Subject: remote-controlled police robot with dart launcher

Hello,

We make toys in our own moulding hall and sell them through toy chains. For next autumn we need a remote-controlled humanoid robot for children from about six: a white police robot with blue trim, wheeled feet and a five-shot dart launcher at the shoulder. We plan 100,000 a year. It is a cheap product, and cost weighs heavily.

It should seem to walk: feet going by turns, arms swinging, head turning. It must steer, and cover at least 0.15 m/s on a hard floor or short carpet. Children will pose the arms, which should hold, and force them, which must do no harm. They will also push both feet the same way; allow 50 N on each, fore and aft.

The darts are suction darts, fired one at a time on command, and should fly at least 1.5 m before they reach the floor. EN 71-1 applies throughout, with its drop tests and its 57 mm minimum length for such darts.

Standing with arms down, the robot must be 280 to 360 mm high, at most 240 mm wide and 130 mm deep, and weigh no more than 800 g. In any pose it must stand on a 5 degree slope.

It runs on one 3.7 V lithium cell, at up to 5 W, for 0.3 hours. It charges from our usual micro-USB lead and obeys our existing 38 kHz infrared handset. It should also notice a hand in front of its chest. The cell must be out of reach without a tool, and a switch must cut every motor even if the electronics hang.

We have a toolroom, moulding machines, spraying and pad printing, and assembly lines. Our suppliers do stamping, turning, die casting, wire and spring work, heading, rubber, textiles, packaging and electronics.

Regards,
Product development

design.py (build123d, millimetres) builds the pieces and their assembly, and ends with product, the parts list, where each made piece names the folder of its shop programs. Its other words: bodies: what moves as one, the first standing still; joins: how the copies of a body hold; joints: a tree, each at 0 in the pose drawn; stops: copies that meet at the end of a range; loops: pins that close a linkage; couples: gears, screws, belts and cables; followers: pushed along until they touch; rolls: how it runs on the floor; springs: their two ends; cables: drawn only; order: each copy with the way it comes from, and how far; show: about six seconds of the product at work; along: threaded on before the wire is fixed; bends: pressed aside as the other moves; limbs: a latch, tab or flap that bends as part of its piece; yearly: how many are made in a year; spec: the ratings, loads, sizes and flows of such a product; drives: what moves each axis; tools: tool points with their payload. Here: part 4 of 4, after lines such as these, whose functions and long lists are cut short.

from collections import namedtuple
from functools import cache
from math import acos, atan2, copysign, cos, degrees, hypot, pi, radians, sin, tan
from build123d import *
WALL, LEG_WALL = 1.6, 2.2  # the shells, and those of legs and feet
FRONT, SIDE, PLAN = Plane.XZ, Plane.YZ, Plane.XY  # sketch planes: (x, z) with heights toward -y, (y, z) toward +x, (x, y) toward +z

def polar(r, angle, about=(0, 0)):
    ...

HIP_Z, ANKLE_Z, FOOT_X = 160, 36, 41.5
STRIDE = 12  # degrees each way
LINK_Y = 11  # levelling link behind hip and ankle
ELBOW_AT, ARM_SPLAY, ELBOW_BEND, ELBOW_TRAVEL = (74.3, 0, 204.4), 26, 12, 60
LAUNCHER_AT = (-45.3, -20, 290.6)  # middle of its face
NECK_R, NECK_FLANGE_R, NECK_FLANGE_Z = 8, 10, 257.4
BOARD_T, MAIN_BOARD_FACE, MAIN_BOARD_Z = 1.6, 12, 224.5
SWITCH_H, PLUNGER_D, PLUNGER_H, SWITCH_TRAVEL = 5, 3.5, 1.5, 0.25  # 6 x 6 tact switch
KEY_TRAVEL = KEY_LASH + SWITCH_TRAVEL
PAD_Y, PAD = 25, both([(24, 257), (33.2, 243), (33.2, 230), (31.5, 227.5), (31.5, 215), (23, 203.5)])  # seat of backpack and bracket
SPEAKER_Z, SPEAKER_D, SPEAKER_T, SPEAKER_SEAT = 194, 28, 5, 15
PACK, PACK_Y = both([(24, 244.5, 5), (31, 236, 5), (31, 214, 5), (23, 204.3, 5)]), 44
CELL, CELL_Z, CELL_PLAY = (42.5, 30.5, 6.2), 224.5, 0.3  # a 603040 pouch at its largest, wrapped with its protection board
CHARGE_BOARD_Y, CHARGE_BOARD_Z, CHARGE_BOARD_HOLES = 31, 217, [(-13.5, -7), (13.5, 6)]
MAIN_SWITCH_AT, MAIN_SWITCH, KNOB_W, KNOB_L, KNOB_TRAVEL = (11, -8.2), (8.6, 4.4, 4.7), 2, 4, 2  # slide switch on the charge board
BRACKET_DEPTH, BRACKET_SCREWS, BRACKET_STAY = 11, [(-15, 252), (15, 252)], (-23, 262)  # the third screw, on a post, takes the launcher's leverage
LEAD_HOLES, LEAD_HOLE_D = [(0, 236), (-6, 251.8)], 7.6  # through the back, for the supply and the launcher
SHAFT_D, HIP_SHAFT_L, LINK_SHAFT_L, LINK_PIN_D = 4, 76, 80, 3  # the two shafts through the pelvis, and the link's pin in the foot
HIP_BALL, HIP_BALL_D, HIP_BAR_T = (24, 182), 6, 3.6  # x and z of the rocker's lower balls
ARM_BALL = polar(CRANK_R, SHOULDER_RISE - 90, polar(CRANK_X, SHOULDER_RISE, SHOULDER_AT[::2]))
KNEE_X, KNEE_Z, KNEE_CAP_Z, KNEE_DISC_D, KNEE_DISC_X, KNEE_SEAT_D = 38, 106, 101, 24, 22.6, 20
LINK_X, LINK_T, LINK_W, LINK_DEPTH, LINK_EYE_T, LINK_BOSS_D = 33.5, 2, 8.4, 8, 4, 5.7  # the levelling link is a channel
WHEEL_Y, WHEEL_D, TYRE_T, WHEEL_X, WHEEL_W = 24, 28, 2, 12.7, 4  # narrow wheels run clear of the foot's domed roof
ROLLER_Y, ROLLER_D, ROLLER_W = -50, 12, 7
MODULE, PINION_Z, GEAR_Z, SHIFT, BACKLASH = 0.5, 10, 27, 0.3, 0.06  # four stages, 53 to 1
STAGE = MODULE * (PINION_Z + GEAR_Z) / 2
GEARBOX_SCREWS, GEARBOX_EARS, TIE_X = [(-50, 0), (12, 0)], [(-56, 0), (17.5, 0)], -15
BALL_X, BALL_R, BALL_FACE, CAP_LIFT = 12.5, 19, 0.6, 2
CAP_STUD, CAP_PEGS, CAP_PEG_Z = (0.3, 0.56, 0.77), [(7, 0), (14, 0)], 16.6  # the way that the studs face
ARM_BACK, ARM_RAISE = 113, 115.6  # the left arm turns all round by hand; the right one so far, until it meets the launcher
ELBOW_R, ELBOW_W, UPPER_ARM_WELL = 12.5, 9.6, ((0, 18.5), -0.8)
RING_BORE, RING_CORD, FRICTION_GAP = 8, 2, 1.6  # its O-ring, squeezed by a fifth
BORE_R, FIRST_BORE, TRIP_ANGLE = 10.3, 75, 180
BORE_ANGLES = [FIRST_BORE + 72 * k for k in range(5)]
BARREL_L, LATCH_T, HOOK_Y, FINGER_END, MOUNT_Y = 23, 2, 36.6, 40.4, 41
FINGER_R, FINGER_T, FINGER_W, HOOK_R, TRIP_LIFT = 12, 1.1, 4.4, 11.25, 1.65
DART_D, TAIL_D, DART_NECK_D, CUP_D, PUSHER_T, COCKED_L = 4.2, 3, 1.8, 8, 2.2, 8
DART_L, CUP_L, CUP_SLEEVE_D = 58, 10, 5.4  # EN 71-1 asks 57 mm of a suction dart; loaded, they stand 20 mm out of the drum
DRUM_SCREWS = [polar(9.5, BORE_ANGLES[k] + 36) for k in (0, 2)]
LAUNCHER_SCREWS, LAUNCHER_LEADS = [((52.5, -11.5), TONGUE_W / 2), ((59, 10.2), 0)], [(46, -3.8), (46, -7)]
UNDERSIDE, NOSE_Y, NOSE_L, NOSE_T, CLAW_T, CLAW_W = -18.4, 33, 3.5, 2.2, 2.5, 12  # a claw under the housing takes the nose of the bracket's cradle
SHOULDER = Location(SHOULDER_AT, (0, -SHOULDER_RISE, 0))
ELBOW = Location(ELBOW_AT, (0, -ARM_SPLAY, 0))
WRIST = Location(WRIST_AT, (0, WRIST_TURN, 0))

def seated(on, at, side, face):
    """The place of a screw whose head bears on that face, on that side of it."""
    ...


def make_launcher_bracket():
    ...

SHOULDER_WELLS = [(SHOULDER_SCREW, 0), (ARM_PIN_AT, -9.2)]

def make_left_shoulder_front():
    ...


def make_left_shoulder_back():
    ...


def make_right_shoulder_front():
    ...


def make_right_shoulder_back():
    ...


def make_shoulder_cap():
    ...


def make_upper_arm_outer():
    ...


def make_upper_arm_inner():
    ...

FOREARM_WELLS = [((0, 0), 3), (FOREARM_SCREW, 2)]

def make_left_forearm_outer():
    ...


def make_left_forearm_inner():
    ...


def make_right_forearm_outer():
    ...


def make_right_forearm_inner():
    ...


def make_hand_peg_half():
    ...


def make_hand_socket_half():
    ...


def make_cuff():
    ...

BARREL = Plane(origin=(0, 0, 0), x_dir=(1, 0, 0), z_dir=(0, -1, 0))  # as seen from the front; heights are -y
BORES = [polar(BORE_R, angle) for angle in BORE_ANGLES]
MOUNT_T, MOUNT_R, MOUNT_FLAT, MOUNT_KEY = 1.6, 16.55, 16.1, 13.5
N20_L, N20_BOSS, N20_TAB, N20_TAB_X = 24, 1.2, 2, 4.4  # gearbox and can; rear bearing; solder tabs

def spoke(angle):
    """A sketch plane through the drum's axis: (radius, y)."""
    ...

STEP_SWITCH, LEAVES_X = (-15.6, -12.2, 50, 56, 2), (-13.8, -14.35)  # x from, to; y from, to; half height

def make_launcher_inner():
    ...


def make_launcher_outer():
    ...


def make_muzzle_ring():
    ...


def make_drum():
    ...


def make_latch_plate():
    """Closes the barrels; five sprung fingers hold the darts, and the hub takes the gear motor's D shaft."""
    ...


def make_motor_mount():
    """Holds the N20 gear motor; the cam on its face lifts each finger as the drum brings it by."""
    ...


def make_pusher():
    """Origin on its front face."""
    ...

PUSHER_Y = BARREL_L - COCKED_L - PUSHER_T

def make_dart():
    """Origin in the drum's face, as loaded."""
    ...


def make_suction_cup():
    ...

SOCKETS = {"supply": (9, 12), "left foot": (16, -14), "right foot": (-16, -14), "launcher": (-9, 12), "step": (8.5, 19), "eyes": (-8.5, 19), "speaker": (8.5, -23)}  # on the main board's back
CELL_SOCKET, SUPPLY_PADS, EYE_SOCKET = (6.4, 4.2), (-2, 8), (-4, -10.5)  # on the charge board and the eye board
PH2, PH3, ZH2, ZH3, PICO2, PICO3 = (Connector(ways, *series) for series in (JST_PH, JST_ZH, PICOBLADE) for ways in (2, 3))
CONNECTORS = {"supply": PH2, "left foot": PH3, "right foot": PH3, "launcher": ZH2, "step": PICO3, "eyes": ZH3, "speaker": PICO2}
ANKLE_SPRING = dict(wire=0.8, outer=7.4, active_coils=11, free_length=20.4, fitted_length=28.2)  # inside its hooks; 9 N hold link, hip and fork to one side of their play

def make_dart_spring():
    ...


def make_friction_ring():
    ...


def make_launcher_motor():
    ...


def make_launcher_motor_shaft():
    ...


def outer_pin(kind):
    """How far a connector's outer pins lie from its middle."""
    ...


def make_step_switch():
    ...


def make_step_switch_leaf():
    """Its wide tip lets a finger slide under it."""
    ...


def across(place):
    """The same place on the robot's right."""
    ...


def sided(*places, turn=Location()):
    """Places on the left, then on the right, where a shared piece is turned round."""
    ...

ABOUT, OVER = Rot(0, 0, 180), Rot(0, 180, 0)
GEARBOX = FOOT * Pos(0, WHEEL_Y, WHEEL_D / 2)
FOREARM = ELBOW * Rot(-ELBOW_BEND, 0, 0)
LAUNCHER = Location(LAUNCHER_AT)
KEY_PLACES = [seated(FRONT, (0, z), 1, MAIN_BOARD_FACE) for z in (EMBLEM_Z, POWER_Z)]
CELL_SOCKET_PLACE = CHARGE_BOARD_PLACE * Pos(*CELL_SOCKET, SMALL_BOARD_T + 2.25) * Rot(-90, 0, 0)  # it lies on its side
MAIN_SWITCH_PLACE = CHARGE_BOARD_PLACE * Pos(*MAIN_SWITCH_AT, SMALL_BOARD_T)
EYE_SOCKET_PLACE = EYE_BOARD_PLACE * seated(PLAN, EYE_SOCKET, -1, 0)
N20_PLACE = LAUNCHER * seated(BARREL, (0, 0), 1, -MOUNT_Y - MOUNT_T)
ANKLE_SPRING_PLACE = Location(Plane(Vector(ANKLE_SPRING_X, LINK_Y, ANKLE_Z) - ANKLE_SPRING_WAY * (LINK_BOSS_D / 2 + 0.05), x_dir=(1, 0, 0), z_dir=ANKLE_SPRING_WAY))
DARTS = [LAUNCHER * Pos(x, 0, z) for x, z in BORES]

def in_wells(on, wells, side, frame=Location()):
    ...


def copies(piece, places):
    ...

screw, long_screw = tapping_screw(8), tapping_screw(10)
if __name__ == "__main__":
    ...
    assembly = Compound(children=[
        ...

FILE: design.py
        SHOULDER * make_left_shoulder_front(),  # Left shoulder front-1
        SHOULDER * make_left_shoulder_back(),  # Left shoulder back-1
        across(SHOULDER) * make_right_shoulder_front(),  # Right shoulder front-1
        across(SHOULDER) * make_right_shoulder_back(),  # Right shoulder back-1
        *copies(screw, sided(*in_wells(FRONT, SHOULDER_WELLS, -1, SHOULDER))),  # Shoulder screw
        *copies(make_shoulder_cap(), sided(SHOULDER, turn=ABOUT)),  # Shoulder cap
        *copies(make_upper_arm_outer(), sided(ELBOW, turn=ABOUT)),  # Upper arm outer
        *copies(make_upper_arm_inner(), sided(ELBOW, turn=ABOUT)),  # Upper arm inner
        *copies(screw, sided(*in_wells(SIDE, [UPPER_ARM_WELL], -1, ELBOW))),  # Upper arm screw
        *copies(make_friction_ring(), sided(ELBOW * seated(SIDE, (0, 0), 1, ELBOW_W + FRICTION_GAP / 2))),  # Elbow friction ring
        FOREARM * make_left_forearm_outer(),  # Left forearm outer-1
        FOREARM * make_left_forearm_inner(),  # Left forearm inner-1
        across(FOREARM) * make_right_forearm_outer(),  # Right forearm outer-1
        across(FOREARM) * make_right_forearm_inner(),  # Right forearm inner-1
        *copies(screw, sided(*in_wells(SIDE, FOREARM_WELLS, -1, FOREARM))),  # Forearm screw
        *copies(make_hand_peg_half(), sided(FOREARM * WRIST, turn=ABOUT)),  # Hand peg half
        *copies(make_hand_socket_half(), sided(FOREARM * WRIST, turn=ABOUT)),  # Hand socket half
        *copies(make_cuff(), sided(FOREARM * WRIST, turn=ABOUT)),  # Cuff
        make_launcher_bracket(),  # Launcher bracket-1
        *copies(screw, [seated(FRONT, at, -1, -PAD_Y - WALL) for at in (*BRACKET_SCREWS, BRACKET_STAY)]),  # Bracket screw
        LAUNCHER * make_launcher_inner(),  # Launcher inner-1
        LAUNCHER * make_launcher_outer(),  # Launcher outer-1
        *copies(long_screw, in_wells(SIDE, [(at, -face) for at, face in LAUNCHER_SCREWS], -1, LAUNCHER)),  # Launcher screw
        LAUNCHER * make_muzzle_ring(),  # Muzzle ring-1
        LAUNCHER * make_motor_mount(),  # Motor mount-1
        N20_PLACE * make_launcher_motor(),  # Launcher motor-1
        N20_PLACE * make_launcher_motor_shaft(),  # Launcher motor shaft-1
        LAUNCHER * make_step_switch(),  # Step switch-1
        *copies(make_step_switch_leaf(), [LAUNCHER * Pos(x, 0, 0) for x in LEAVES_X]),  # Step switch leaf
        LAUNCHER * make_drum(),  # Drum-1
        LAUNCHER * make_latch_plate(),  # Latch plate-1
        *copies(screw, [LAUNCHER * seated(BARREL, at, -1, -BARREL_L - LATCH_T) for at in DRUM_SCREWS]),  # Drum screw
        *copies(make_pusher(), [place * Pos(0, PUSHER_Y, 0) for place in DARTS]),  # Pusher
        *copies(make_dart_spring(), [place * seated(BARREL, (0, 0), 1, -BARREL_L) for place in DARTS]),  # Dart spring
        *copies(make_dart(), DARTS),  # Dart
        *copies(make_suction_cup(), DARTS),  # Suction cup
    ])


# ---------------------------------------------------------------- product
WHITE, BLUE, GREY, BLACK, NATURAL = "#f4f4f2 plastic", "#1747a6 plastic", "#2c2d31 plastic", "#121214 plastic", "#eeeadf plastic"
CLEAR_BLUE, NAVY, SILVER, ACETAL = "#1a35b5 plastic", "#16306e plastic", "#b4b8be paint", "acetal (POM)"
LIMB_HALVES = [f"{side} {name}" for side in ("Left", "Right") for name in ("leg inner", "leg outer", "foot inner", "foot outer", "shoulder front", "shoulder back", "forearm inner", "forearm outer")]
MADE = [  # material, finish, pieces
    ("ABS", WHITE, ["Torso front", "Torso back", "Helmet front", "Helmet back", "Pelvis left", "Pelvis right", *LIMB_HALVES, "Levelling link", "Speaker clamp"]),
    ("ABS", SILVER, ["Chest plate", "Cuff"]),
    ("ABS", BLUE, ["Belly panel left", "Belly panel right", "Left thigh plate", "Right thigh plate", "Shoulder cap"]),
    ("ABS", NAVY, ["Drum"]),
    ("ABS", GREY, ["Upper arm outer", "Upper arm inner", "Hand peg half", "Hand socket half", "Backpack", "Launcher bracket", "Launcher inner", "Launcher outer", "Muzzle ring"]),
    ("ABS", BLACK, ["Ear cup", "Headset band", "Emblem key", "Power key", "Sensor shroud"]),
    ("PC", CLEAR_BLUE, ["Knee cap", "Knee disc"]),
    ("PC", "#0b1210 plastic", ["Visor", "Receiver window", "Emitter window"]),  # smoked: they pass the eyes' light and infrared
    ("PC", "#5fa583 plastic", ["Crown"]),
    ("PP", BLUE, ["Dart"]),
    ("TPE", BLUE, ["Suction cup"]),
    ("TPE", BLACK, ["Tyre"]),
    (ACETAL, NATURAL, ["Rocker", "Hip lever", "Shoulder crank", "Slip disc", "Spring cap", "Roller", "Motor pinion", "Compound gear", "Axle gear", "Wheel", "Latch plate", "Pusher"]),
    ("PA6", NATURAL, ["Gearbox case", "Gearbox cover", "Motor mount"]),
    ("bolt steel 23MnB4", "zinc steel", ["Hip shaft", "Link shaft"]),
    ("cold-heading steel C10C", "zinc steel", ["Axle"]),
    ("stainless steel 304", "stainless steel", ["Clutch spring", "Dart spring", "Ankle spring"]),
    ("FR4", "green", ["Main board", "Eye board", "Charge board"]),
]
BOUGHT = {
    **{f"{name} screw": {"bought": "TAPPING 2.3x8"} for name in ("Torso", "Backpack", "Pelvis", "Leg", "Foot", "Gearbox", "Clutch", "Shoulder", "Upper arm", "Forearm", "Bracket", "Drum", "Lever",
                                                                  "Main board", "Eye board", "Charge board", "Speaker", "Waist")},
    **{f"{name} screw": {"bought": "TAPPING 2.3x10"} for name in ("Helmet", "Launcher")},
    "Link pin": {"bought": f"ISO2338 {LINK_PIN_D}x32"},
    "First gear pin": {"bought": "ISO2338 2x10"},
    "Gear pin": {"bought": "ISO2338 2x16"},
    "Roller pin": {"bought": "ISO2338 2x16"},
    "Hip clip": {"bought": "DIN6799 3.2"},
    "Elbow friction ring": {"bought": f"ORING {RING_BORE}x{RING_CORD}"},
    "Drive motor": {"bought": "brushed DC motor, size 130, 3.7 V 9000 rpm, with knurled shaft and 100 nF suppression capacitor", "material": "steel", "finish": "zinc steel", "grams": 16},
    "Drive motor shaft": {"bought": "brushed DC motor, size 130, 3.7 V 9000 rpm, with knurled shaft and 100 nF suppression capacitor", "material": "steel", "finish": "steel", "grams": 1},
    "Cable tie": {"bought": "cable tie 2.5 x 100, cut short", "material": "PA6", "finish": NATURAL, "grams": 0.2, "flexible": True},
    "Launcher motor": {"bought": "N20 gear motor 3.7 V 150:1 60 rpm, with suppression capacitor", "material": "steel", "finish": "brass", "grams": 9},
    "Launcher motor shaft": {"bought": "N20 gear motor 3.7 V 150:1 60 rpm, with suppression capacitor", "material": "steel", "finish": "steel", "grams": 1},
    "Cell": {"bought": "lithium polymer battery 603040, 3.7 V 0.6 Ah, with protection circuit and thermistor", "finish": "aluminium", "grams": 14},  # both inside its wrap: two leads come out
    "Speaker": {"bought": "speaker 28 mm 8 ohm 0.5 W", "finish": "zinc steel", "grams": 5},
    "Cell pad": {"bought": "self-adhesive foam pad 40 x 30 x 1.5", "material": "foam", "finish": BLACK, "grams": 0.2},
    "Key switch": {"bought": "tact switch 6 x 6 x 5", "finish": BLACK, "grams": 0.25},
    "Key plunger": {"bought": "tact switch 6 x 6 x 5", "finish": BLACK, "grams": 0.05},
    "Main switch": {"bought": "slide switch OS102011MA1Q, right angle, with detent", "finish": "zinc steel", "grams": 0.6},
    "Main switch knob": {"bought": "slide switch OS102011MA1Q, right angle, with detent", "finish": BLACK, "grams": 0.1},
    "Infrared emitter": {"bought": "infrared LED 5 mm 940 nm", "finish": "clear", "grams": 0.3},
    "Infrared receiver": {"bought": "infrared receiver module 38 kHz TSOP38238", "finish": BLACK, "grams": 0.4},
    "Socket": {"bought": "connector socket JST PH, 2 ways, 2 A", "material": "PA6", "finish": NATURAL, "grams": 0.15},
    "Plug": {"bought": "connector plug JST PHR-2, 2 A", "material": "PA6", "finish": NATURAL, "grams": 0.1},
    **{name: {"bought": f"connector {part}", "material": "PA6", "finish": NATURAL, "grams": grams} for name, part, grams in (
        ("PH3 socket", "socket JST PH, 3 ways, 2 A", 0.2), ("PH3 plug", "plug JST PHR-3, 2 A", 0.13),
        ("ZH2 socket", "socket JST ZH B2B-ZR-3.4, 2 ways, 1 A", 0.08), ("ZH2 plug", "plug JST ZHR-2, 1 A", 0.05),
        ("ZH3 socket", "socket JST ZH B3B-ZR-3.4, 3 ways, 1 A", 0.1), ("ZH3 plug", "plug JST ZHR-3, 1 A", 0.07),
        ("Pico2 socket", "socket Molex 53047-0210, 2 ways, 1 A", 0.06), ("Pico2 plug", "plug Molex 51021-0200, 1 A", 0.04),
        ("Pico3 socket", "socket Molex 53047-0310, 3 ways, 1 A", 0.08), ("Pico3 plug", "plug Molex 51021-0300, 1 A", 0.05))},
    "Step switch": {"bought": "leaf switch, normally open", "finish": BLACK, "grams": 0.2},
    "Step switch leaf": {"bought": "leaf switch, normally open", "material": "phosphor bronze", "finish": "brass", "grams": 0.03, "flexible": True},
}
PIECES = {**{name: {"folder": name.lower().replace(" ", "_"), "material": material, "finish": finish} for material, finish, names in MADE for name in names}, **BOUGHT}

X, Y, Z = (1, 0, 0), (0, 1, 0), (0, 0, 1)
SIDES = [("left", "Left", 1, 1), ("right", "Right", 2, -1)]  # in the names of joints and of pieces, the copy's number, the sign of x
SHOTS = range(1, len(BORES) + 1)
ROCK = (HIP_BALL[1] - HIP_Z) / HIP_BALL[0]  # turn of the rocker for each degree of a hip
HEAD_TURN, ARM_SWING, PUSH, LIFT = ROCK * STRIDE, 19, PUSHER_Y - WALL, 7


def each(name, count, n=1):
    """The n-th set of so many copies."""
    return [f"{name}-{count * (n - 1) + k + 1}" for k in range(count)]


def spot(place, s=1):
    """Where a place lies, on the left (1) or the right (-1)."""
    x, y, z = place.position
    return [s * x, y, z]


def way(vector, s=1, frame=Location()):
    """A direction in a frame, on the left (1) or the right (-1)."""
    return spot(Rot(*frame.orientation) * Pos(vector), s)


def back(vector):
    return [-v for v in vector]


def hinge(name, on, moves, at, axis, **more):
    return {"name": name, "type": "hinge", "on": on, "moves": moves, "at": at, "axis": axis, **more}


MAIN_SOCKETS = ["Socket-1", *each("PH3 socket", 2), "ZH2 socket-1", "Pico3 socket-1", "ZH3 socket-1", "Pico2 socket-1"]  # J1 to J7 of the main board
MAIN_PLUGS = ["Plug-1", *each("PH3 plug", 2), "ZH2 plug-1", "Pico3 plug-1", "ZH3 plug-1", "Pico2 plug-1"]
BODIES = {
    "torso": ["Torso front-1"],
    "head": ["Helmet front-1", "Helmet back-1", *each("Helmet screw", 2), "Visor-1", "Crown-1", "Headset band-1", *each("Ear cup", 2), "Eye board-1", *each("Eye board screw", 2), "Socket-3", "Plug-3",
             "Rocker-1"],
    "main switch": ["Main switch knob-1"],
    "drum": ["Drum-1", "Latch plate-1", *each("Drum screw", 2), "Launcher motor shaft-1", *each("Dart spring", 5)],
}
JOINS = [
    *([copy, "Torso front-1", "glue"] for copy in ("Chest plate-1", "Belly panel left-1", "Belly panel right-1", "Receiver window-1", *each("Emitter window", 2))),
    *([copy, "Main board-1", "solder"] for copy in (*each("Key switch", 2), *each("Infrared emitter", 2), "Infrared receiver-1", *MAIN_SOCKETS)),
    ["Socket-2", "Charge board-1", "solder"], ["Main switch-1", "Charge board-1", "solder"], ["Socket-3", "Eye board-1", "solder"],
    *([plug, socket, "press"] for plug, socket in (*zip(MAIN_PLUGS, MAIN_SOCKETS), ("Plug-2", "Socket-2"), ("Plug-3", "Socket-3"))),  # plugged in, and pulled out by hand
    ["Cell-1", "Backpack-1", "glue"], ["Cell pad-1", "Cell-1", "glue"],  # double-sided tape
    *([copy, "Helmet front-1", "glue"] for copy in ("Visor-1", "Crown-1", *each("Ear cup", 2))),
    *(["Headset band-1", cup, "glue"] for cup in each("Ear cup", 2)),
    *([pin, half, "press"] for pin in ("Hip shaft-1", "Link shaft-1") for half in ("Pelvis left-1", "Pelvis right-1")),
    ["Muzzle ring-1", "Launcher outer-1", "glue"], ["Step switch-1", "Launcher outer-1", "glue"],
]
JOINTS = [
    hinge("neck", "torso", "head", [0, 0, NECK_FLANGE_Z], Z, range=[-HEAD_TURN, HEAD_TURN]),
    hinge("drum", "torso", "drum", LAUNCHER_AT, back(Y)),
    {"name": "main switch", "type": "slide", "on": "torso", "moves": "main switch", "at": spot(MAIN_SWITCH_PLACE * Pos(0, 0, MAIN_SWITCH[2] / 2)), "axis": X, "range": [0, KNOB_TRAVEL],
     "holds_by": ["Main switch knob-1", "Main switch-1"]},
]
STOPS = [
    *({"joint": "main switch", "at": at, "between": ["Main switch knob-1", "Main switch-1"]} for at in (0, KNOB_TRAVEL)),
    {"joint": "right shoulder", "at": -ARM_BACK, "between": ["Right forearm inner-1", "Launcher outer-1"]},
    {"joint": "right shoulder", "at": ARM_RAISE, "between": ["Right forearm inner-1", "Suction cup-3"]},  # with the launcher empty it goes on to the muzzle ring
]
LOOPS, FOLLOWERS, SPRINGS, LIMBS = [], [], [], []
COUPLES = [  # balls in forks tie both legs to the rocker, which turns the head and swings both arms; either leg drives, and the ratio is only nearly constant
    {"follows": "neck", "drive": "left hip", "ratio": ROCK, "between": ["Rocker-1", "Hip lever-1"]},
    {"follows": "right hip", "drive": "neck", "ratio": -1 / ROCK, "between": ["Hip lever-2", "Rocker-1"]},
]
DRIVES = [{"joint": "drum", "by": ["Launcher motor-1", "Launcher motor shaft-1"], "rated": 0.03, "peak": 0.08, "speed": 360}]

for side, Side, n, s in SIDES:
    gears, axle = each("Compound gear", 3, n), spot(GEARBOX, s)
    BODIES |= {
        f"{side} leg": [f"{Side} leg inner-1", f"{Side} leg outer-1", *each("Leg screw", 4, n), f"{Side} thigh plate-1", f"Knee cap-{n}", *each("Knee disc", 2, n), f"Hip lever-{n}", f"Lever screw-{n}",
                        f"Ankle spring-{n}"],
        f"{side} link": [f"Levelling link-{n}"],
        f"{side} foot": [f"{Side} foot inner-1", f"{Side} foot outer-1", *each("Foot screw", 2, n), f"Link pin-{n}", f"Roller pin-{n}", f"Gearbox case-{n}", f"Gearbox cover-{n}",
                         *each("Gearbox screw", 2, n), f"Drive motor-{n}", f"Cable tie-{n}", f"First gear pin-{n}", *each("Gear pin", 2, n)],
        f"{side} roller": [f"Roller-{n}"],
        f"{side} rotor": [f"Drive motor shaft-{n}", f"Motor pinion-{n}"],
        **{f"{side} gear {k + 1}": [gear] for k, gear in enumerate(gears)},
        f"{side} wheels": [f"Axle-{n}", f"Axle gear-{n}", *each("Wheel", 2, n), *each("Tyre", 2, n)],
        f"{side} crank": [f"{name}-{n}" for name in ("Shoulder crank", "Slip disc", "Clutch spring", "Spring cap", "Clutch screw")],
        f"{side} upper arm": [f"{Side} shoulder front-1", f"{Side} shoulder back-1", *each("Shoulder screw", 2, n),
                              *(f"{name}-{n}" for name in ("Shoulder cap", "Upper arm outer", "Upper arm inner", "Upper arm screw", "Elbow friction ring"))],
        f"{side} forearm": [f"{Side} forearm outer-1", f"{Side} forearm inner-1", *each("Forearm screw", 2, n), f"Hand peg half-{n}", f"Hand socket half-{n}", f"Cuff-{n}"],
    }
    outer_disc, inner_disc = each("Knee disc", 2, n)
    JOINS += [
        *([copy, f"{Side} leg outer-1", "glue"] for copy in (f"{Side} thigh plate-1", f"Knee cap-{n}", outer_disc)), [inner_disc, f"{Side} leg inner-1", "glue"],
        [f"Drive motor-{n}", f"Gearbox case-{n}", "press"], [f"Cable tie-{n}", f"Drive motor-{n}", "tie"], [f"Motor pinion-{n}", f"Drive motor shaft-{n}", "press"],
        *([copy, f"Axle-{n}", "press"] for copy in (f"Axle gear-{n}", *each("Wheel", 2, n))),
        *([tyre, wheel, "press"] for tyre, wheel in zip(each("Tyre", 2, n), each("Wheel", 2, n))),  # stretched on
        *([f"Upper arm {half}-{n}", f"{Side} shoulder front-1", "glue"] for half in ("inner", "outer")),
        [f"Shoulder cap-{n}", f"{Side} shoulder front-1", "glue"], [f"Hand peg half-{n}", f"Hand socket half-{n}", "glue"], [f"Cuff-{n}", f"Hand peg half-{n}", "glue"],
        *([f"Hand {half} half-{n}", f"{Side} forearm {shell}-1", "snap"] for half in ("peg", "socket") for shell in ("inner", "outer")),
    ]
    shoulder_axis, elbow_axis = (way((-s, 0, 0), s, frame) for frame in (SHOULDER, ELBOW))  # positive turns bring the hand forward
    elbow_range = [-ELBOW_BEND, ELBOW_TRAVEL - ELBOW_BEND]
    JOINTS += [
        hinge(f"{side} hip", "torso", f"{side} leg", [s * HIP_BALL[0], 0, HIP_Z], back(X), range=[-STRIDE, STRIDE], holds_by="load"),  # its foot's wheels move it, and their gears' drag holds it
        hinge(f"{side} ankle", f"{side} leg", f"{side} foot", [s * FOOT_X, 0, ANKLE_Z], back(X), range=[-STRIDE, STRIDE]),
        hinge(f"{side} link", f"{side} foot", f"{side} link", [s * FOOT_X, LINK_Y, ANKLE_Z], back(X), range=[-STRIDE, STRIDE]),
        hinge(f"{side} wheels", f"{side} foot", f"{side} wheels", axle, X),
        hinge(f"{side} roller", f"{side} foot", f"{side} roller", [s * FOOT_X, ROLLER_Y, ROLLER_D / 2], X),
        hinge(f"{side} swing", "torso", f"{side} crank", spot(SHOULDER, s), shoulder_axis, range=[-ARM_SWING, ARM_SWING]),
        hinge(f"{side} shoulder", f"{side} crank", f"{side} upper arm", spot(SHOULDER, s), shoulder_axis, holds_by=[f"Slip disc-{n}", f"{Side} shoulder front-1"],
              **({"range": [-ARM_BACK, ARM_RAISE]} if side == "right" else {})),
        hinge(f"{side} elbow", f"{side} upper arm", f"{side} forearm", spot(ELBOW, s), elbow_axis, range=elbow_range, holds_by=[f"Elbow friction ring-{n}", f"{Side} forearm outer-1"]),
    ]
    train = [(f"{side} wheels", f"Axle gear-{n}"), *((f"{side} gear {k + 1}", gears[k]) for k in (2, 1, 0)), (f"{side} rotor", f"Motor pinion-{n}")]
    for k, ((slow, wheel), (fast, pinion)) in enumerate(zip(train, train[1:])):
        JOINTS.append(hinge(fast, f"{side} foot", fast, [axle[0], axle[1] - (k + 1) * STAGE, axle[2]], X))
        COUPLES.append({"follows": fast, "drive": slow, "ratio": -GEAR_Z / PINION_Z, "between": [pinion, wheel]})
    STOPS += [
        *({"joint": f"{side} hip", "at": at, "between": [f"{Side} leg inner-1", "Link shaft-1"]} for at in (-STRIDE, STRIDE)),
        *({"joint": f"{side} elbow", "at": at, "between": [f"{Side} forearm inner-1", f"Upper arm inner-{n}"]} for at in elbow_range),
    ]
    LOOPS.append({"between": [f"{side} link", "torso"], "at": [s * (LINK_X + LINK_EYE_T / 2), LINK_Y, HIP_Z], "axis": X})
    SPRINGS.append({"copy": f"Ankle spring-{n}", "from": [f"{side} foot", spot(ANKLE_SPRING_PLACE, s)], "to": [f"{side} leg", spot(ANKLE_SPRING_PLACE * Pos(0, 0, ANKLE_SPRING["fitted_length"]), s)]})
    FOLLOWERS.append({"joint": f"{side} swing", "between": [f"Shoulder crank-{n}", "Rocker-1"], "pushed": True})
    DRIVES.append({"joint": f"{side} wheels", "by": [f"Drive motor-{n}", f"Drive motor shaft-{n}"], "rated": 0.04, "peak": 0.09, "speed": 900})

for n, (name, place) in enumerate(zip(("Emblem key", "Power key"), KEY_PLACES), 1):
    key, plunger = name.lower(), f"plunger {n}"
    BODIES |= {key: [f"{name}-1"], plunger: [f"Key plunger-{n}"]}
    JOINTS += [{"name": body, "type": "slide", "on": "torso", "moves": body, "at": spot(place), "axis": Y, "range": [0, travel], **more}
               for body, travel, more in ((key, KEY_TRAVEL, {"holds_by": "hand"}), (plunger, SWITCH_TRAVEL, {}))]  # the plunger brings the key back as far as its lash
    FOLLOWERS.append({"joint": plunger, "between": [f"Key plunger-{n}", f"{name}-1"], "toward": -1})  # the switch's dome presses it out
    STOPS += [{"joint": key, "at": at, "between": [f"{name}-1", other]} for at, other in ((0, "Torso front-1"), (KEY_TRAVEL, f"Key plunger-{n}"))]
    STOPS.append({"joint": plunger, "at": SWITCH_TRAVEL, "between": [f"Key plunger-{n}", f"Key switch-{n}"]})

TRIPS = [(TRIP_ANGLE - angle) % 360 for angle in BORE_ANGLES]  # how far the drum turns until each dart goes

for k, angle, trip, place in zip(SHOTS, BORE_ANGLES, TRIPS, DARTS):
    BODIES |= {f"dart {k}": [f"Dart-{k}", f"Suction cup-{k}"], f"pusher {k}": [f"Pusher-{k}"]}
    JOINS.append([f"Suction cup-{k}", f"Dart-{k}", "overmould"])
    JOINTS += [
        {"name": f"dart {k}", "type": "slide", "on": "drum", "moves": f"dart {k}", "at": spot(place), "axis": back(Y), "range": [0, 60], "comes_out": True, "after": {"drum": trip, f"latch {k}": LIFT},
         "holds_by": ["Latch plate-1", f"Dart-{k}"]},  # it leaves at 8 m/s and flies about 2 m
        {"name": f"pusher {k}", "type": "slide", "on": "drum", "moves": f"pusher {k}", "at": spot(place), "axis": back(Y), "range": [0, PUSH]},
    ]
    xs, zs = zip(*(polar(w, angle + 90, polar(r, angle)) for r in (HOOK_R - 0.2, FINGER_R + FINGER_T + 0.3) for w in (-FINGER_W / 2 - 0.1, FINGER_W / 2 + 0.1)))
    x, z = polar(FINGER_R + FINGER_T / 2, angle)
    LIMBS.append({"name": f"latch {k}", "of": "Latch plate-1", "box": [[min(xs), BARREL_L + LATCH_T + 0.05, min(zs)], [max(xs), FINGER_END + 0.1, max(zs)]],
                  "at": spot(LAUNCHER * Pos(x, BARREL_L + LATCH_T, z)), "axis": back(spoke(angle).z_dir), "range": [0, LIFT]})
    FOLLOWERS += [{"joint": f"latch {k}", "between": [f"latch {k}", "Motor mount-1"], "toward": -1}, {"joint": f"pusher {k}", "between": [f"Pusher-{k}", f"Dart-{k}"], "toward": 1}]
    SPRINGS.append({"copy": f"Dart spring-{k}", "from": ["drum", spot(place * Pos(0, BARREL_L, 0))], "to": [f"pusher {k}", spot(place * Pos(0, BARREL_L - COCKED_L, 0))]})
    STOPS.append({"joint": f"pusher {k}", "at": PUSH, "between": [f"Pusher-{k}", "Drum-1"]})

# Rails: VBAT, 3.7 V, 0.8 A running and 2 A with every motor stalled, from the protected cell through the charge board's resettable 1.5 A fuse and its 4 A load switch to the main board (socket "supply");
# 3.3 V, 60 mA, from the main board's regulator, for controller and sound memory; VBUS, 5 V, 0.3 A, from the USB socket to the charger.
# The main switch works the load switch: it cuts VBAT, and with it every drive, without the controller. The cell charges either way.
# Foot motors (0.15 A rolling, 0.3 A at their rated torque, 0.7 A stalled): the two bridges of the DRV8847, each through a resettable fuse that holds 0.3 A and trips at 0.6 A,
# by sockets "left foot" and "right foot" and a twin lead down each leg, tied to the motor.
# Launcher motor (0.1 A, 0.3 A stalled): a MOSFET with its diode, by socket "launcher". Step switch: a controller input, by socket "step".
# Eye LEDs (33 mA): a MOSFET, by socket "eyes" and the neck. Speaker (0.5 W): the amplifier, by socket "speaker".
# Keys, infrared emitters and receiver stand on the main board. The power key puts bridges and amplifier to sleep and cuts launcher and receiver, which leaves about 20 uA.
# The leads that are fast to the torso's back, and the cell's, lie in loops, so that they are plugged in with back and backpack 70 mm off.
WIRE_D, LOOP_R = 0.9, 9.5  # 28 AWG


def twin(*stations, finishes=("red rubber", "black rubber")):
    """Two wires side by side. A station is a body, a point, the way on, and perhaps how far each wire lies off the point."""
    offsets = [Vector(station[3] if len(station) > 3 else (WIRE_D / 2 + 0.02, 0, 0)) for station in stations]
    return [{"d": WIRE_D, "finish": finish, "through": [[body, list(Vector(at) + off * k), list(on)] for (body, at, on, *_), off in zip(stations, offsets)]} for k, finish in zip((1, -1), finishes)]


def plug(name):
    """The station where a lead leaves its plug on the main board."""
    (x, z), kind = SOCKETS[name], CONNECTORS[name]
    return "torso", (x, kind.top + BOARD_T - MAIN_BOARD_FACE, MAIN_BOARD_Z + z), Y, (outer_pin(kind), 0, 0)


def service_loop(centre, start, sweep, first, last):
    """Stations of a coil of spare lead behind the rocker, about (x, z): from the angle start at y = first, to y = last."""
    count, hand = round(abs(sweep) / 90), copysign(1, sweep)
    stations = []
    for k in range(count + 1):
        angle = start + sweep * k / count
        (x, z), (dx, dz), (u, w) = polar(LOOP_R, angle, centre), polar(hand, angle + 90), polar(hand * (WIRE_D / 2 + 0.02), angle)
        stations.append(("torso", (x, first + (last - first) * k / count, z), (dx, (last - first) / LOOP_R / radians(abs(sweep)), dz), (u, 0, w)))
    return stations


def leg_lead(side, s):
    down, leg_, foot_ = (0, 0, -1), f"{side} leg", f"{side} foot"
    return twin(plug(f"{side} foot"), ("torso", (s * 21, 3.5, 207), (s, 0, -1)), ("torso", (s * 26.4, 1, 198.5), (s * 0.45, -0.2, -1)), ("torso", (s * 29, -1.5, 190), down), ("torso", (s * 29, -2.5, 177), down),
                (leg_, (s * 29, -3.5, 169), (0, -0.3, -1)), (leg_, (s * 29.5, -6.5, 158), down), (leg_, (s * 31, -7, 140), down), (leg_, (s * 33, -8, KNEE_Z), down), (leg_, (s * 37, -12, 80), down),
                (leg_, (s * 40, -11, 56), (0, 0.15, -1)), (foot_, (s * 40, -6.5, 45), (0, 0.1, -1)), (foot_, (s * 38.5, -8, 35), (-s * 0.3, -0.4, -1)), (foot_, (s * 34.5, -12, 26), (-s * 0.6, -0.2, -1), (0, 1, 0)),
                *((foot_, (s * (FOOT_X + TIE_X + x), WHEEL_Y - 4 * STAGE, WHEEL_D / 2 + 7.5 + WIRE_D / 2), (-s, 0, 0), (0, apart, 0)) for x, apart in ((2.6, 2), (-2.6, 2), (-7, 4))))


def launcher_lead(name, hole, sag, loop, *inside):
    """From the main board through the back and the bracket, in a loop under the launcher, and in at its side."""
    # a knot behind the launcher's wall and another behind the torso's take any pull; they are not drawn
    (x, z), (y, height) = LEAD_HOLES[1], LAUNCHER_LEADS[hole]
    edgewise, upright = (0, WIRE_D / 2 + 0.02, 0), (0, 0, WIRE_D / 2 + 0.02)
    on_launcher = lambda at, on, off=edgewise: ("torso", spot(LAUNCHER * Pos(at)), on, off)
    through = z + (1.2 if hole else -1.2)
    return twin(plug(name), *loop, ("torso", (x, 21, through), Y), ("torso", (x - 1, 33, through), (-0.3, 1, 0)),
                ("torso", (x - 12, 39.5 + 2 * hole, through + 4), (-1, 0, 0.5), edgewise), ("torso", (-37, 38.5, 264 - sag), (-1, -0.6, 0.1), upright),
                ("torso", (-42.5, 29, 265.6 - sag), (-0.3, -1, 0.2), upright), ("torso", (-49.5, 22, 267.6 - sag * 0.7), (-1, -0.2, 0.3), upright),  # ahead of the right arm's sweep
                on_launcher((-13.5 - sag / 3, 42.5, -16.6 - sag / 2), (-1, 0.1, 0.8)), on_launcher((-22 - sag / 3, y - 0.5, height - 3.2), (-0.1, 0.2, 1)), on_launcher((-19.5, y, height), X), on_launcher((-15, y, height), X),
                *(on_launcher(*station) for station in inside), finishes=("black rubber",) * 2)


CELL_PLUG, EYE_PLUG = (spot(place * Pos(0, 0, PH2.top)) for place in (CELL_SOCKET_PLACE, EYE_SOCKET_PLACE))
CABLES = [
    *twin(("torso", (-CELL[0] / 2, PACK_Y - WALL - CELL[2] / 2 - 1.8, CELL_Z + 10), back(X), (0, 0, 0.6)), ("torso", (-24.6, 33, 235), back(Y), (0, 0, 0.6)), ("torso", (-18, 29, 239), (1, 0, 0.4), (0, 0, 0.6)),
          ("torso", (0, 31, 241), X, (0, 0, 0.6)), ("torso", (17, 29, 240), X, (0, 0, 0.6)), ("torso", (22, 29, 235), back(Z), (0.6, 0, 0)), ("torso", (17.5, 29, 230.5), back(X), (0, 0, -0.6)),
          ("torso", (10.5, 29, 236), back(X), (0, 0, -0.6)), ("torso", CELL_PLUG, back(Z), X)),
    *twin(plug("supply"), ("torso", (4, 7.5, 234), back(X), (0, 0, 0.5)), *service_loop((-11, 221), 90, 360 + 270, 9, 19)[:-1], ("torso", (-1.5, 19, 230), (0.1, 0.1, 1)), ("torso", (0, 24, 236), Y), ("torso", (-1, 27.8, 231), back(Z)),
          ("torso", (SUPPLY_PADS[0], CHARGE_BOARD_Y, CHARGE_BOARD_Z + SUPPLY_PADS[1]), Y, (1.5, 0, 0))),
    *twin(plug("speaker"), ("torso", (7, 5, 206), (-0.3, 0.4, 1)), *service_loop((11, 221), 180, -270, 16, 9), ("torso", (7, 6.5, 202), (0, -0.1, -1)), ("torso", (8.5, 6, 192), (0, 0.2, -1)),
          ("torso", (8.5, SPEAKER_SEAT - 2.45, 186.5), Y, X)),
    *twin(plug("eyes"), ("torso", (-8.5, 1.5, 247.5), Z), ("torso", (-5.6, -2.2, 253), (0.5, -0.5, 1)), ("head", (-3.9, -3.4, 259), Z), ("head", (-4.1, -3.5, 266), Z), ("head", (-5.2, -2, 271), (-0.1, 0.8, 1)),
          ("head", (-4.8, 0.8, 275), Z), ("head", EYE_PLUG, back(Y), X)),
    *leg_lead("left", 1), *leg_lead("right", -1),
    *launcher_lead("step", 0, 3, service_loop((11, 243), 180, 270, 7, 14), ((-9.4, 50, -2), (0, 1, 0.4), (0, 0, 0.5)), ((STEP_SWITCH[1], 54, 0), back(X), Z)),
    *launcher_lead("launcher", 1, 0, service_loop((-11, 243), 270, 450, 6, 16), ((-10.4, 47.6, -6), (0.5, 1, 0.4), (0.47, 0, 0)), ((-9.8, 53, -5.2), (0, 1, 0.1), (0.47, 0, 0)), ((-10, 61, -2), (0, 1, 0.4), (0, 0, 0.5)),
                   ((-8, 67, -0.3), (0.6, 1, 0), (0, 0, 0.5)), ((-N20_TAB_X - 0.15, MOUNT_Y + MOUNT_T + N20_L + N20_TAB - 0.3, 0), X, (0, 0, 0.5))),  # the second wire runs on behind the bearing to the far tab
]


# ---------------------------------------------------------------- order of assembly
def put(copies, coming=None, travel=40, **more):
    return {"put": [copies] if isinstance(copies, str) else copies, **({"from": coming, "travel": travel} if coming else {}), **more}


def aside(name, first, *steps):
    return {"group": name, "steps": [put(first), *steps]}


def foot_order(side, Side, n, s):
    out, inward = way(X, s), way(X, -s)
    wheels = list(zip(each("Wheel", 2, n), each("Tyre", 2, n), (out, inward)))
    return [
        *(aside(wheel, wheel, put(tyre, coming, 8)) for wheel, tyre, coming in wheels),
        aside(f"{side} axle", f"Axle-{n}", put(f"Axle gear-{n}", out, 25)),
        aside(f"{side} gearbox", f"Gearbox case-{n}", put([f"Drive motor-{n}", f"Drive motor shaft-{n}"], inward, 30), put(f"Cable tie-{n}", inward, 20), put(f"Motor pinion-{n}", out, 10),
              put([f"First gear pin-{n}", *each("Gear pin", 2, n)], out, 20), put(f"@{side} axle", out, 35), *(put(gear, out, 20) for gear in reversed(each("Compound gear", 3, n))),
              put(f"Gearbox cover-{n}", out, 20), put(each("Gearbox screw", 2, n), inward, 25), *(put(f"@{wheel}", coming, 15) for wheel, _, coming in wheels)),
        aside(f"{side} foot", f"{Side} foot inner-1", put(f"@{side} gearbox", out), put([f"Roller pin-{n}", f"Link pin-{n}"], out), put(f"Ankle spring-{n}", out),
              put([f"Roller-{n}", f"Levelling link-{n}"], out, 30), put(f"{Side} foot outer-1", out, 30), put(each("Foot screw", 2, n), inward, 50)),
        aside(f"{side} leg inner", f"{Side} leg inner-1", put(each("Knee disc", 2, n)[1], inward, 15)),
    ]


def leg_order(side, Side, n, s):
    out = way(X, s)
    return [put(f"@{side} leg inner", out), put(f"Hip lever-{n}", out, 25), put(f"Hip clip-{n}", path=[[0, 0, -6.5], [s * 25, 0, 0]]), put(f"Lever screw-{n}", out, 30),
            put(f"@{side} foot", out, 50),  # the spring's upper hook is drawn over its boss in the same step
            put(f"{Side} leg outer-1", out, 50), put(each("Leg screw", 4, n), out, 50), put([f"{Side} thigh plate-1", each("Knee disc", 2, n)[0]], out), put(f"Knee cap-{n}", back(Y), 25)]


def arm_order(side, Side, n, s):
    across_elbow, along_crank = way(X, s, ELBOW), way(X, s, SHOULDER)
    return [
        aside(f"{side} hand", f"Hand socket half-{n}", put(f"Hand peg half-{n}", way((0, -s, 0), s, FOREARM), 10), put(f"Cuff-{n}", way(Z, s, FOREARM * WRIST), 45)),
        aside(f"{side} upper arm", f"Upper arm inner-{n}", put(f"Upper arm outer-{n}", across_elbow, 10), put(f"Upper arm screw-{n}", back(across_elbow), 25)),
        aside(f"{side} forearm", f"{Side} forearm inner-1", put(f"@{side} upper arm", across_elbow, 25), put(f"Elbow friction ring-{n}", across_elbow, 10), put(f"{Side} forearm outer-1", across_elbow, 25),
              put(each("Forearm screw", 2, n), back(across_elbow))),
        aside(f"{side} clutch", f"Shoulder crank-{n}", *(put(f"{name}-{n}", along_crank, 15) for name in ("Slip disc", "Clutch spring", "Spring cap", "Clutch screw"))),
        aside(f"{side} arm", f"{Side} shoulder front-1", put(f"@{side} forearm", Y, 45)),
    ]


def clutch_step(side, Side, n, s):
    """The fork is set on the rocker's ball, and the crank swung about it into its half bearings."""
    swing = 70
    return put(f"@{side} clutch", way(Z, s, SHOULDER * Rot(-swing, 0, 0)), 40, turn={"at": [s * ARM_BALL[0], 0, ARM_BALL[1]], "axis": way(X, s, SHOULDER), "angle": -s * swing})


def shoulder_order(side, Side, n, s):
    """On the closed torso: the clutch grips the arm's half of the shoulder while the other half goes on. The cap slides in under the launcher."""
    return [put(f"@{side} arm", back(Y), 70), put(f"{Side} shoulder back-1", Y, 60), put(each("Shoulder screw", 2, n), Y),
            put(f"Shoulder cap-{n}", path=[way((0, 0, BALL_R + 0.1 - CAP_PEG_Z), s, SHOULDER), way((40, 0, 0), s, SHOULDER)])]


ORDER = [
    *(step for side in SIDES for step in (*foot_order(*side), *arm_order(*side))),
    aside("eye board", "Eye board-1", put("Socket-3", Y, 10), put("Plug-3", Y, 12)),
    aside("head", "Helmet front-1", put("Visor-1", Y), put("@eye board", Y, 25), put(each("Eye board screw", 2), Y, 25), put("Rocker-1", Y, 15), put("Helmet back-1", Y, 15), put(each("Helmet screw", 2), Y),
          put("Crown-1", Z, 20), put("Ear cup-1", X, 10), put("Ear cup-2", back(X), 10), put("Headset band-1", Z, 30)),
    aside("works", "Pelvis right-1", put(["Hip shaft-1", "Link shaft-1"], X, 45), put("@head", X, 45), put("Pelvis left-1", X, 45), put(each("Pelvis screw", 2), X, 30),
          *(step for side in SIDES for step in leg_order(*side))),
    aside("main board", "Main board-1", *(put([f"Key switch-{n}", f"Key plunger-{n}"], back(Y), 10) for n in (1, 2)), put([*each("Infrared emitter", 2), "Infrared receiver-1"], back(Y), 10),
          put(MAIN_SOCKETS, Y, 10)),
    aside("charge board", "Charge board-1", put("Socket-2", back(Y), 10), put(["Main switch-1", "Main switch knob-1"], back(Y), 10)),
    aside("backpack", "Backpack-1", put("Cell-1", back(Y), 25), put("Cell pad-1", back(Y), 25)),
    aside("launcher motor", "Motor mount-1", put(["Launcher motor-1", "Launcher motor shaft-1"], Y)),
    aside("drum", "Drum-1", put(each("Pusher", 5), Y, 20), put(each("Dart spring", 5), Y, 20), put("Latch plate-1", Y, 10), put(each("Drum screw", 2), Y, 30), put("@launcher motor", Y, 15)),
    aside("launcher", "Launcher outer-1", put(["Step switch-1", *each("Step switch leaf", 2)], X, 25), put("@drum", X), put("Launcher inner-1", X, 25), put("Launcher bracket-1", path=[[0, NOSE_L + 0.1, 0], [0, 0, -20]]),
          put(each("Launcher screw", 2), back(X), 30), put("Muzzle ring-1", back(Y), 15)),
    aside("back", "Torso back-1", put("Speaker-1", back(Y), 25), put("Speaker clamp-1", back(Y), 25), put(each("Speaker screw", 2), back(Y), 25),
          put("@launcher", Y, 70), put(each("Bracket screw", 3), Y, 25), put("@charge board", Y, 25), put(each("Charge board screw", 2), Y, 25)),
    *(aside(f"dart {k}", f"Dart-{k}", put(f"Suction cup-{k}", back(Y), CUP_L + 2)) for k in SHOTS),
    put("Torso front-1"), put(["Receiver window-1", *each("Emitter window", 2), "Emblem key-1", "Power key-1"], Y), put("Sensor shroud-1", Y), put("@main board", Y), put(each("Main board screw", 4), Y, 25),
    put(["Chest plate-1", "Belly panel left-1", "Belly panel right-1"], back(Y)), put("@works", Y, 70), put(each("Waist screw", 2), Y), *(clutch_step(*side) for side in SIDES),
    put(MAIN_PLUGS, Y, 25), put("@back", Y, 70), put(each("Torso screw", 6), Y), *(step for side in SIDES for step in shoulder_order(*side)),
    put("Plug-2", Z, 12), put("@backpack", Y, 25), put(each("Backpack screw", 2), Y, 25),
    *(put(f"@{side} hand", way(back(Z), s, FOREARM), 30) for side, _, _, s in SIDES), *(put(f"@dart {k}", back(Y), 45) for k in SHOTS),
]

product = {
    "name": "Police robot remote-controlled toy with dart launcher",
    "yearly": 100000,
    "pieces": PIECES, "bodies": BODIES, "joins": JOINS, "joints": JOINTS, "stops": STOPS, "loops": LOOPS, "couples": COUPLES, "followers": FOLLOWERS, "limbs": LIMBS, "springs": SPRINGS,
    "bends": [[leaf, "Latch plate-1"] for leaf in each("Step switch leaf", 2)],
    "drives": DRIVES,
    "tools": [{"on": "Drum-1", "at": LAUNCHER_AT, "payload_kg": 0.003}],  # five darts
    "rolls": {"along": back(Y), "wheels": [wheel for side, _, n, _ in SIDES for wheel in ([f"{side} wheels", *each("Tyre", 2, n)], [f"{side} roller", f"Roller-{n}"])]},
    "cables": CABLES,
    "order": ORDER,
    "show": [
        {"move": {"power key": KEY_TRAVEL}, "seconds": 0.15}, {"move": {"power key": 0}, "light": True, "seconds": 0.15},
        *({"move": {"left hip": hip, "roll": roll}, "seconds": seconds} for hip, roll, seconds in ((STRIDE, 88, 0.52), (-STRIDE, 263, 1.03), (0, 351, 0.52))),  # the feet roll at 0.22 and 0.12 m/s by turns
        {"move": {"left shoulder": 85, "right shoulder": 40, "left elbow": 20, "right elbow": 45}, "seconds": 1},
        {"move": {"drum": TRIPS[1]}, "seconds": 0.4}, {"move": {"dart 2": 60}, "seconds": 0.3},
        {"move": {"drum": TRIPS[0]}, "seconds": 0.4}, {"move": {"dart 1": 60}, "seconds": 0.3},
        {"move": {"roll": 200, "left shoulder": 0, "right shoulder": 0, "left elbow": 0, "right elbow": 0}, "seconds": 1},
    ],
    "spec": {"size": [210, 110, 320], "grams": 700, "volts": 3.7, "watts": 5, "run_hours": 0.3},
}
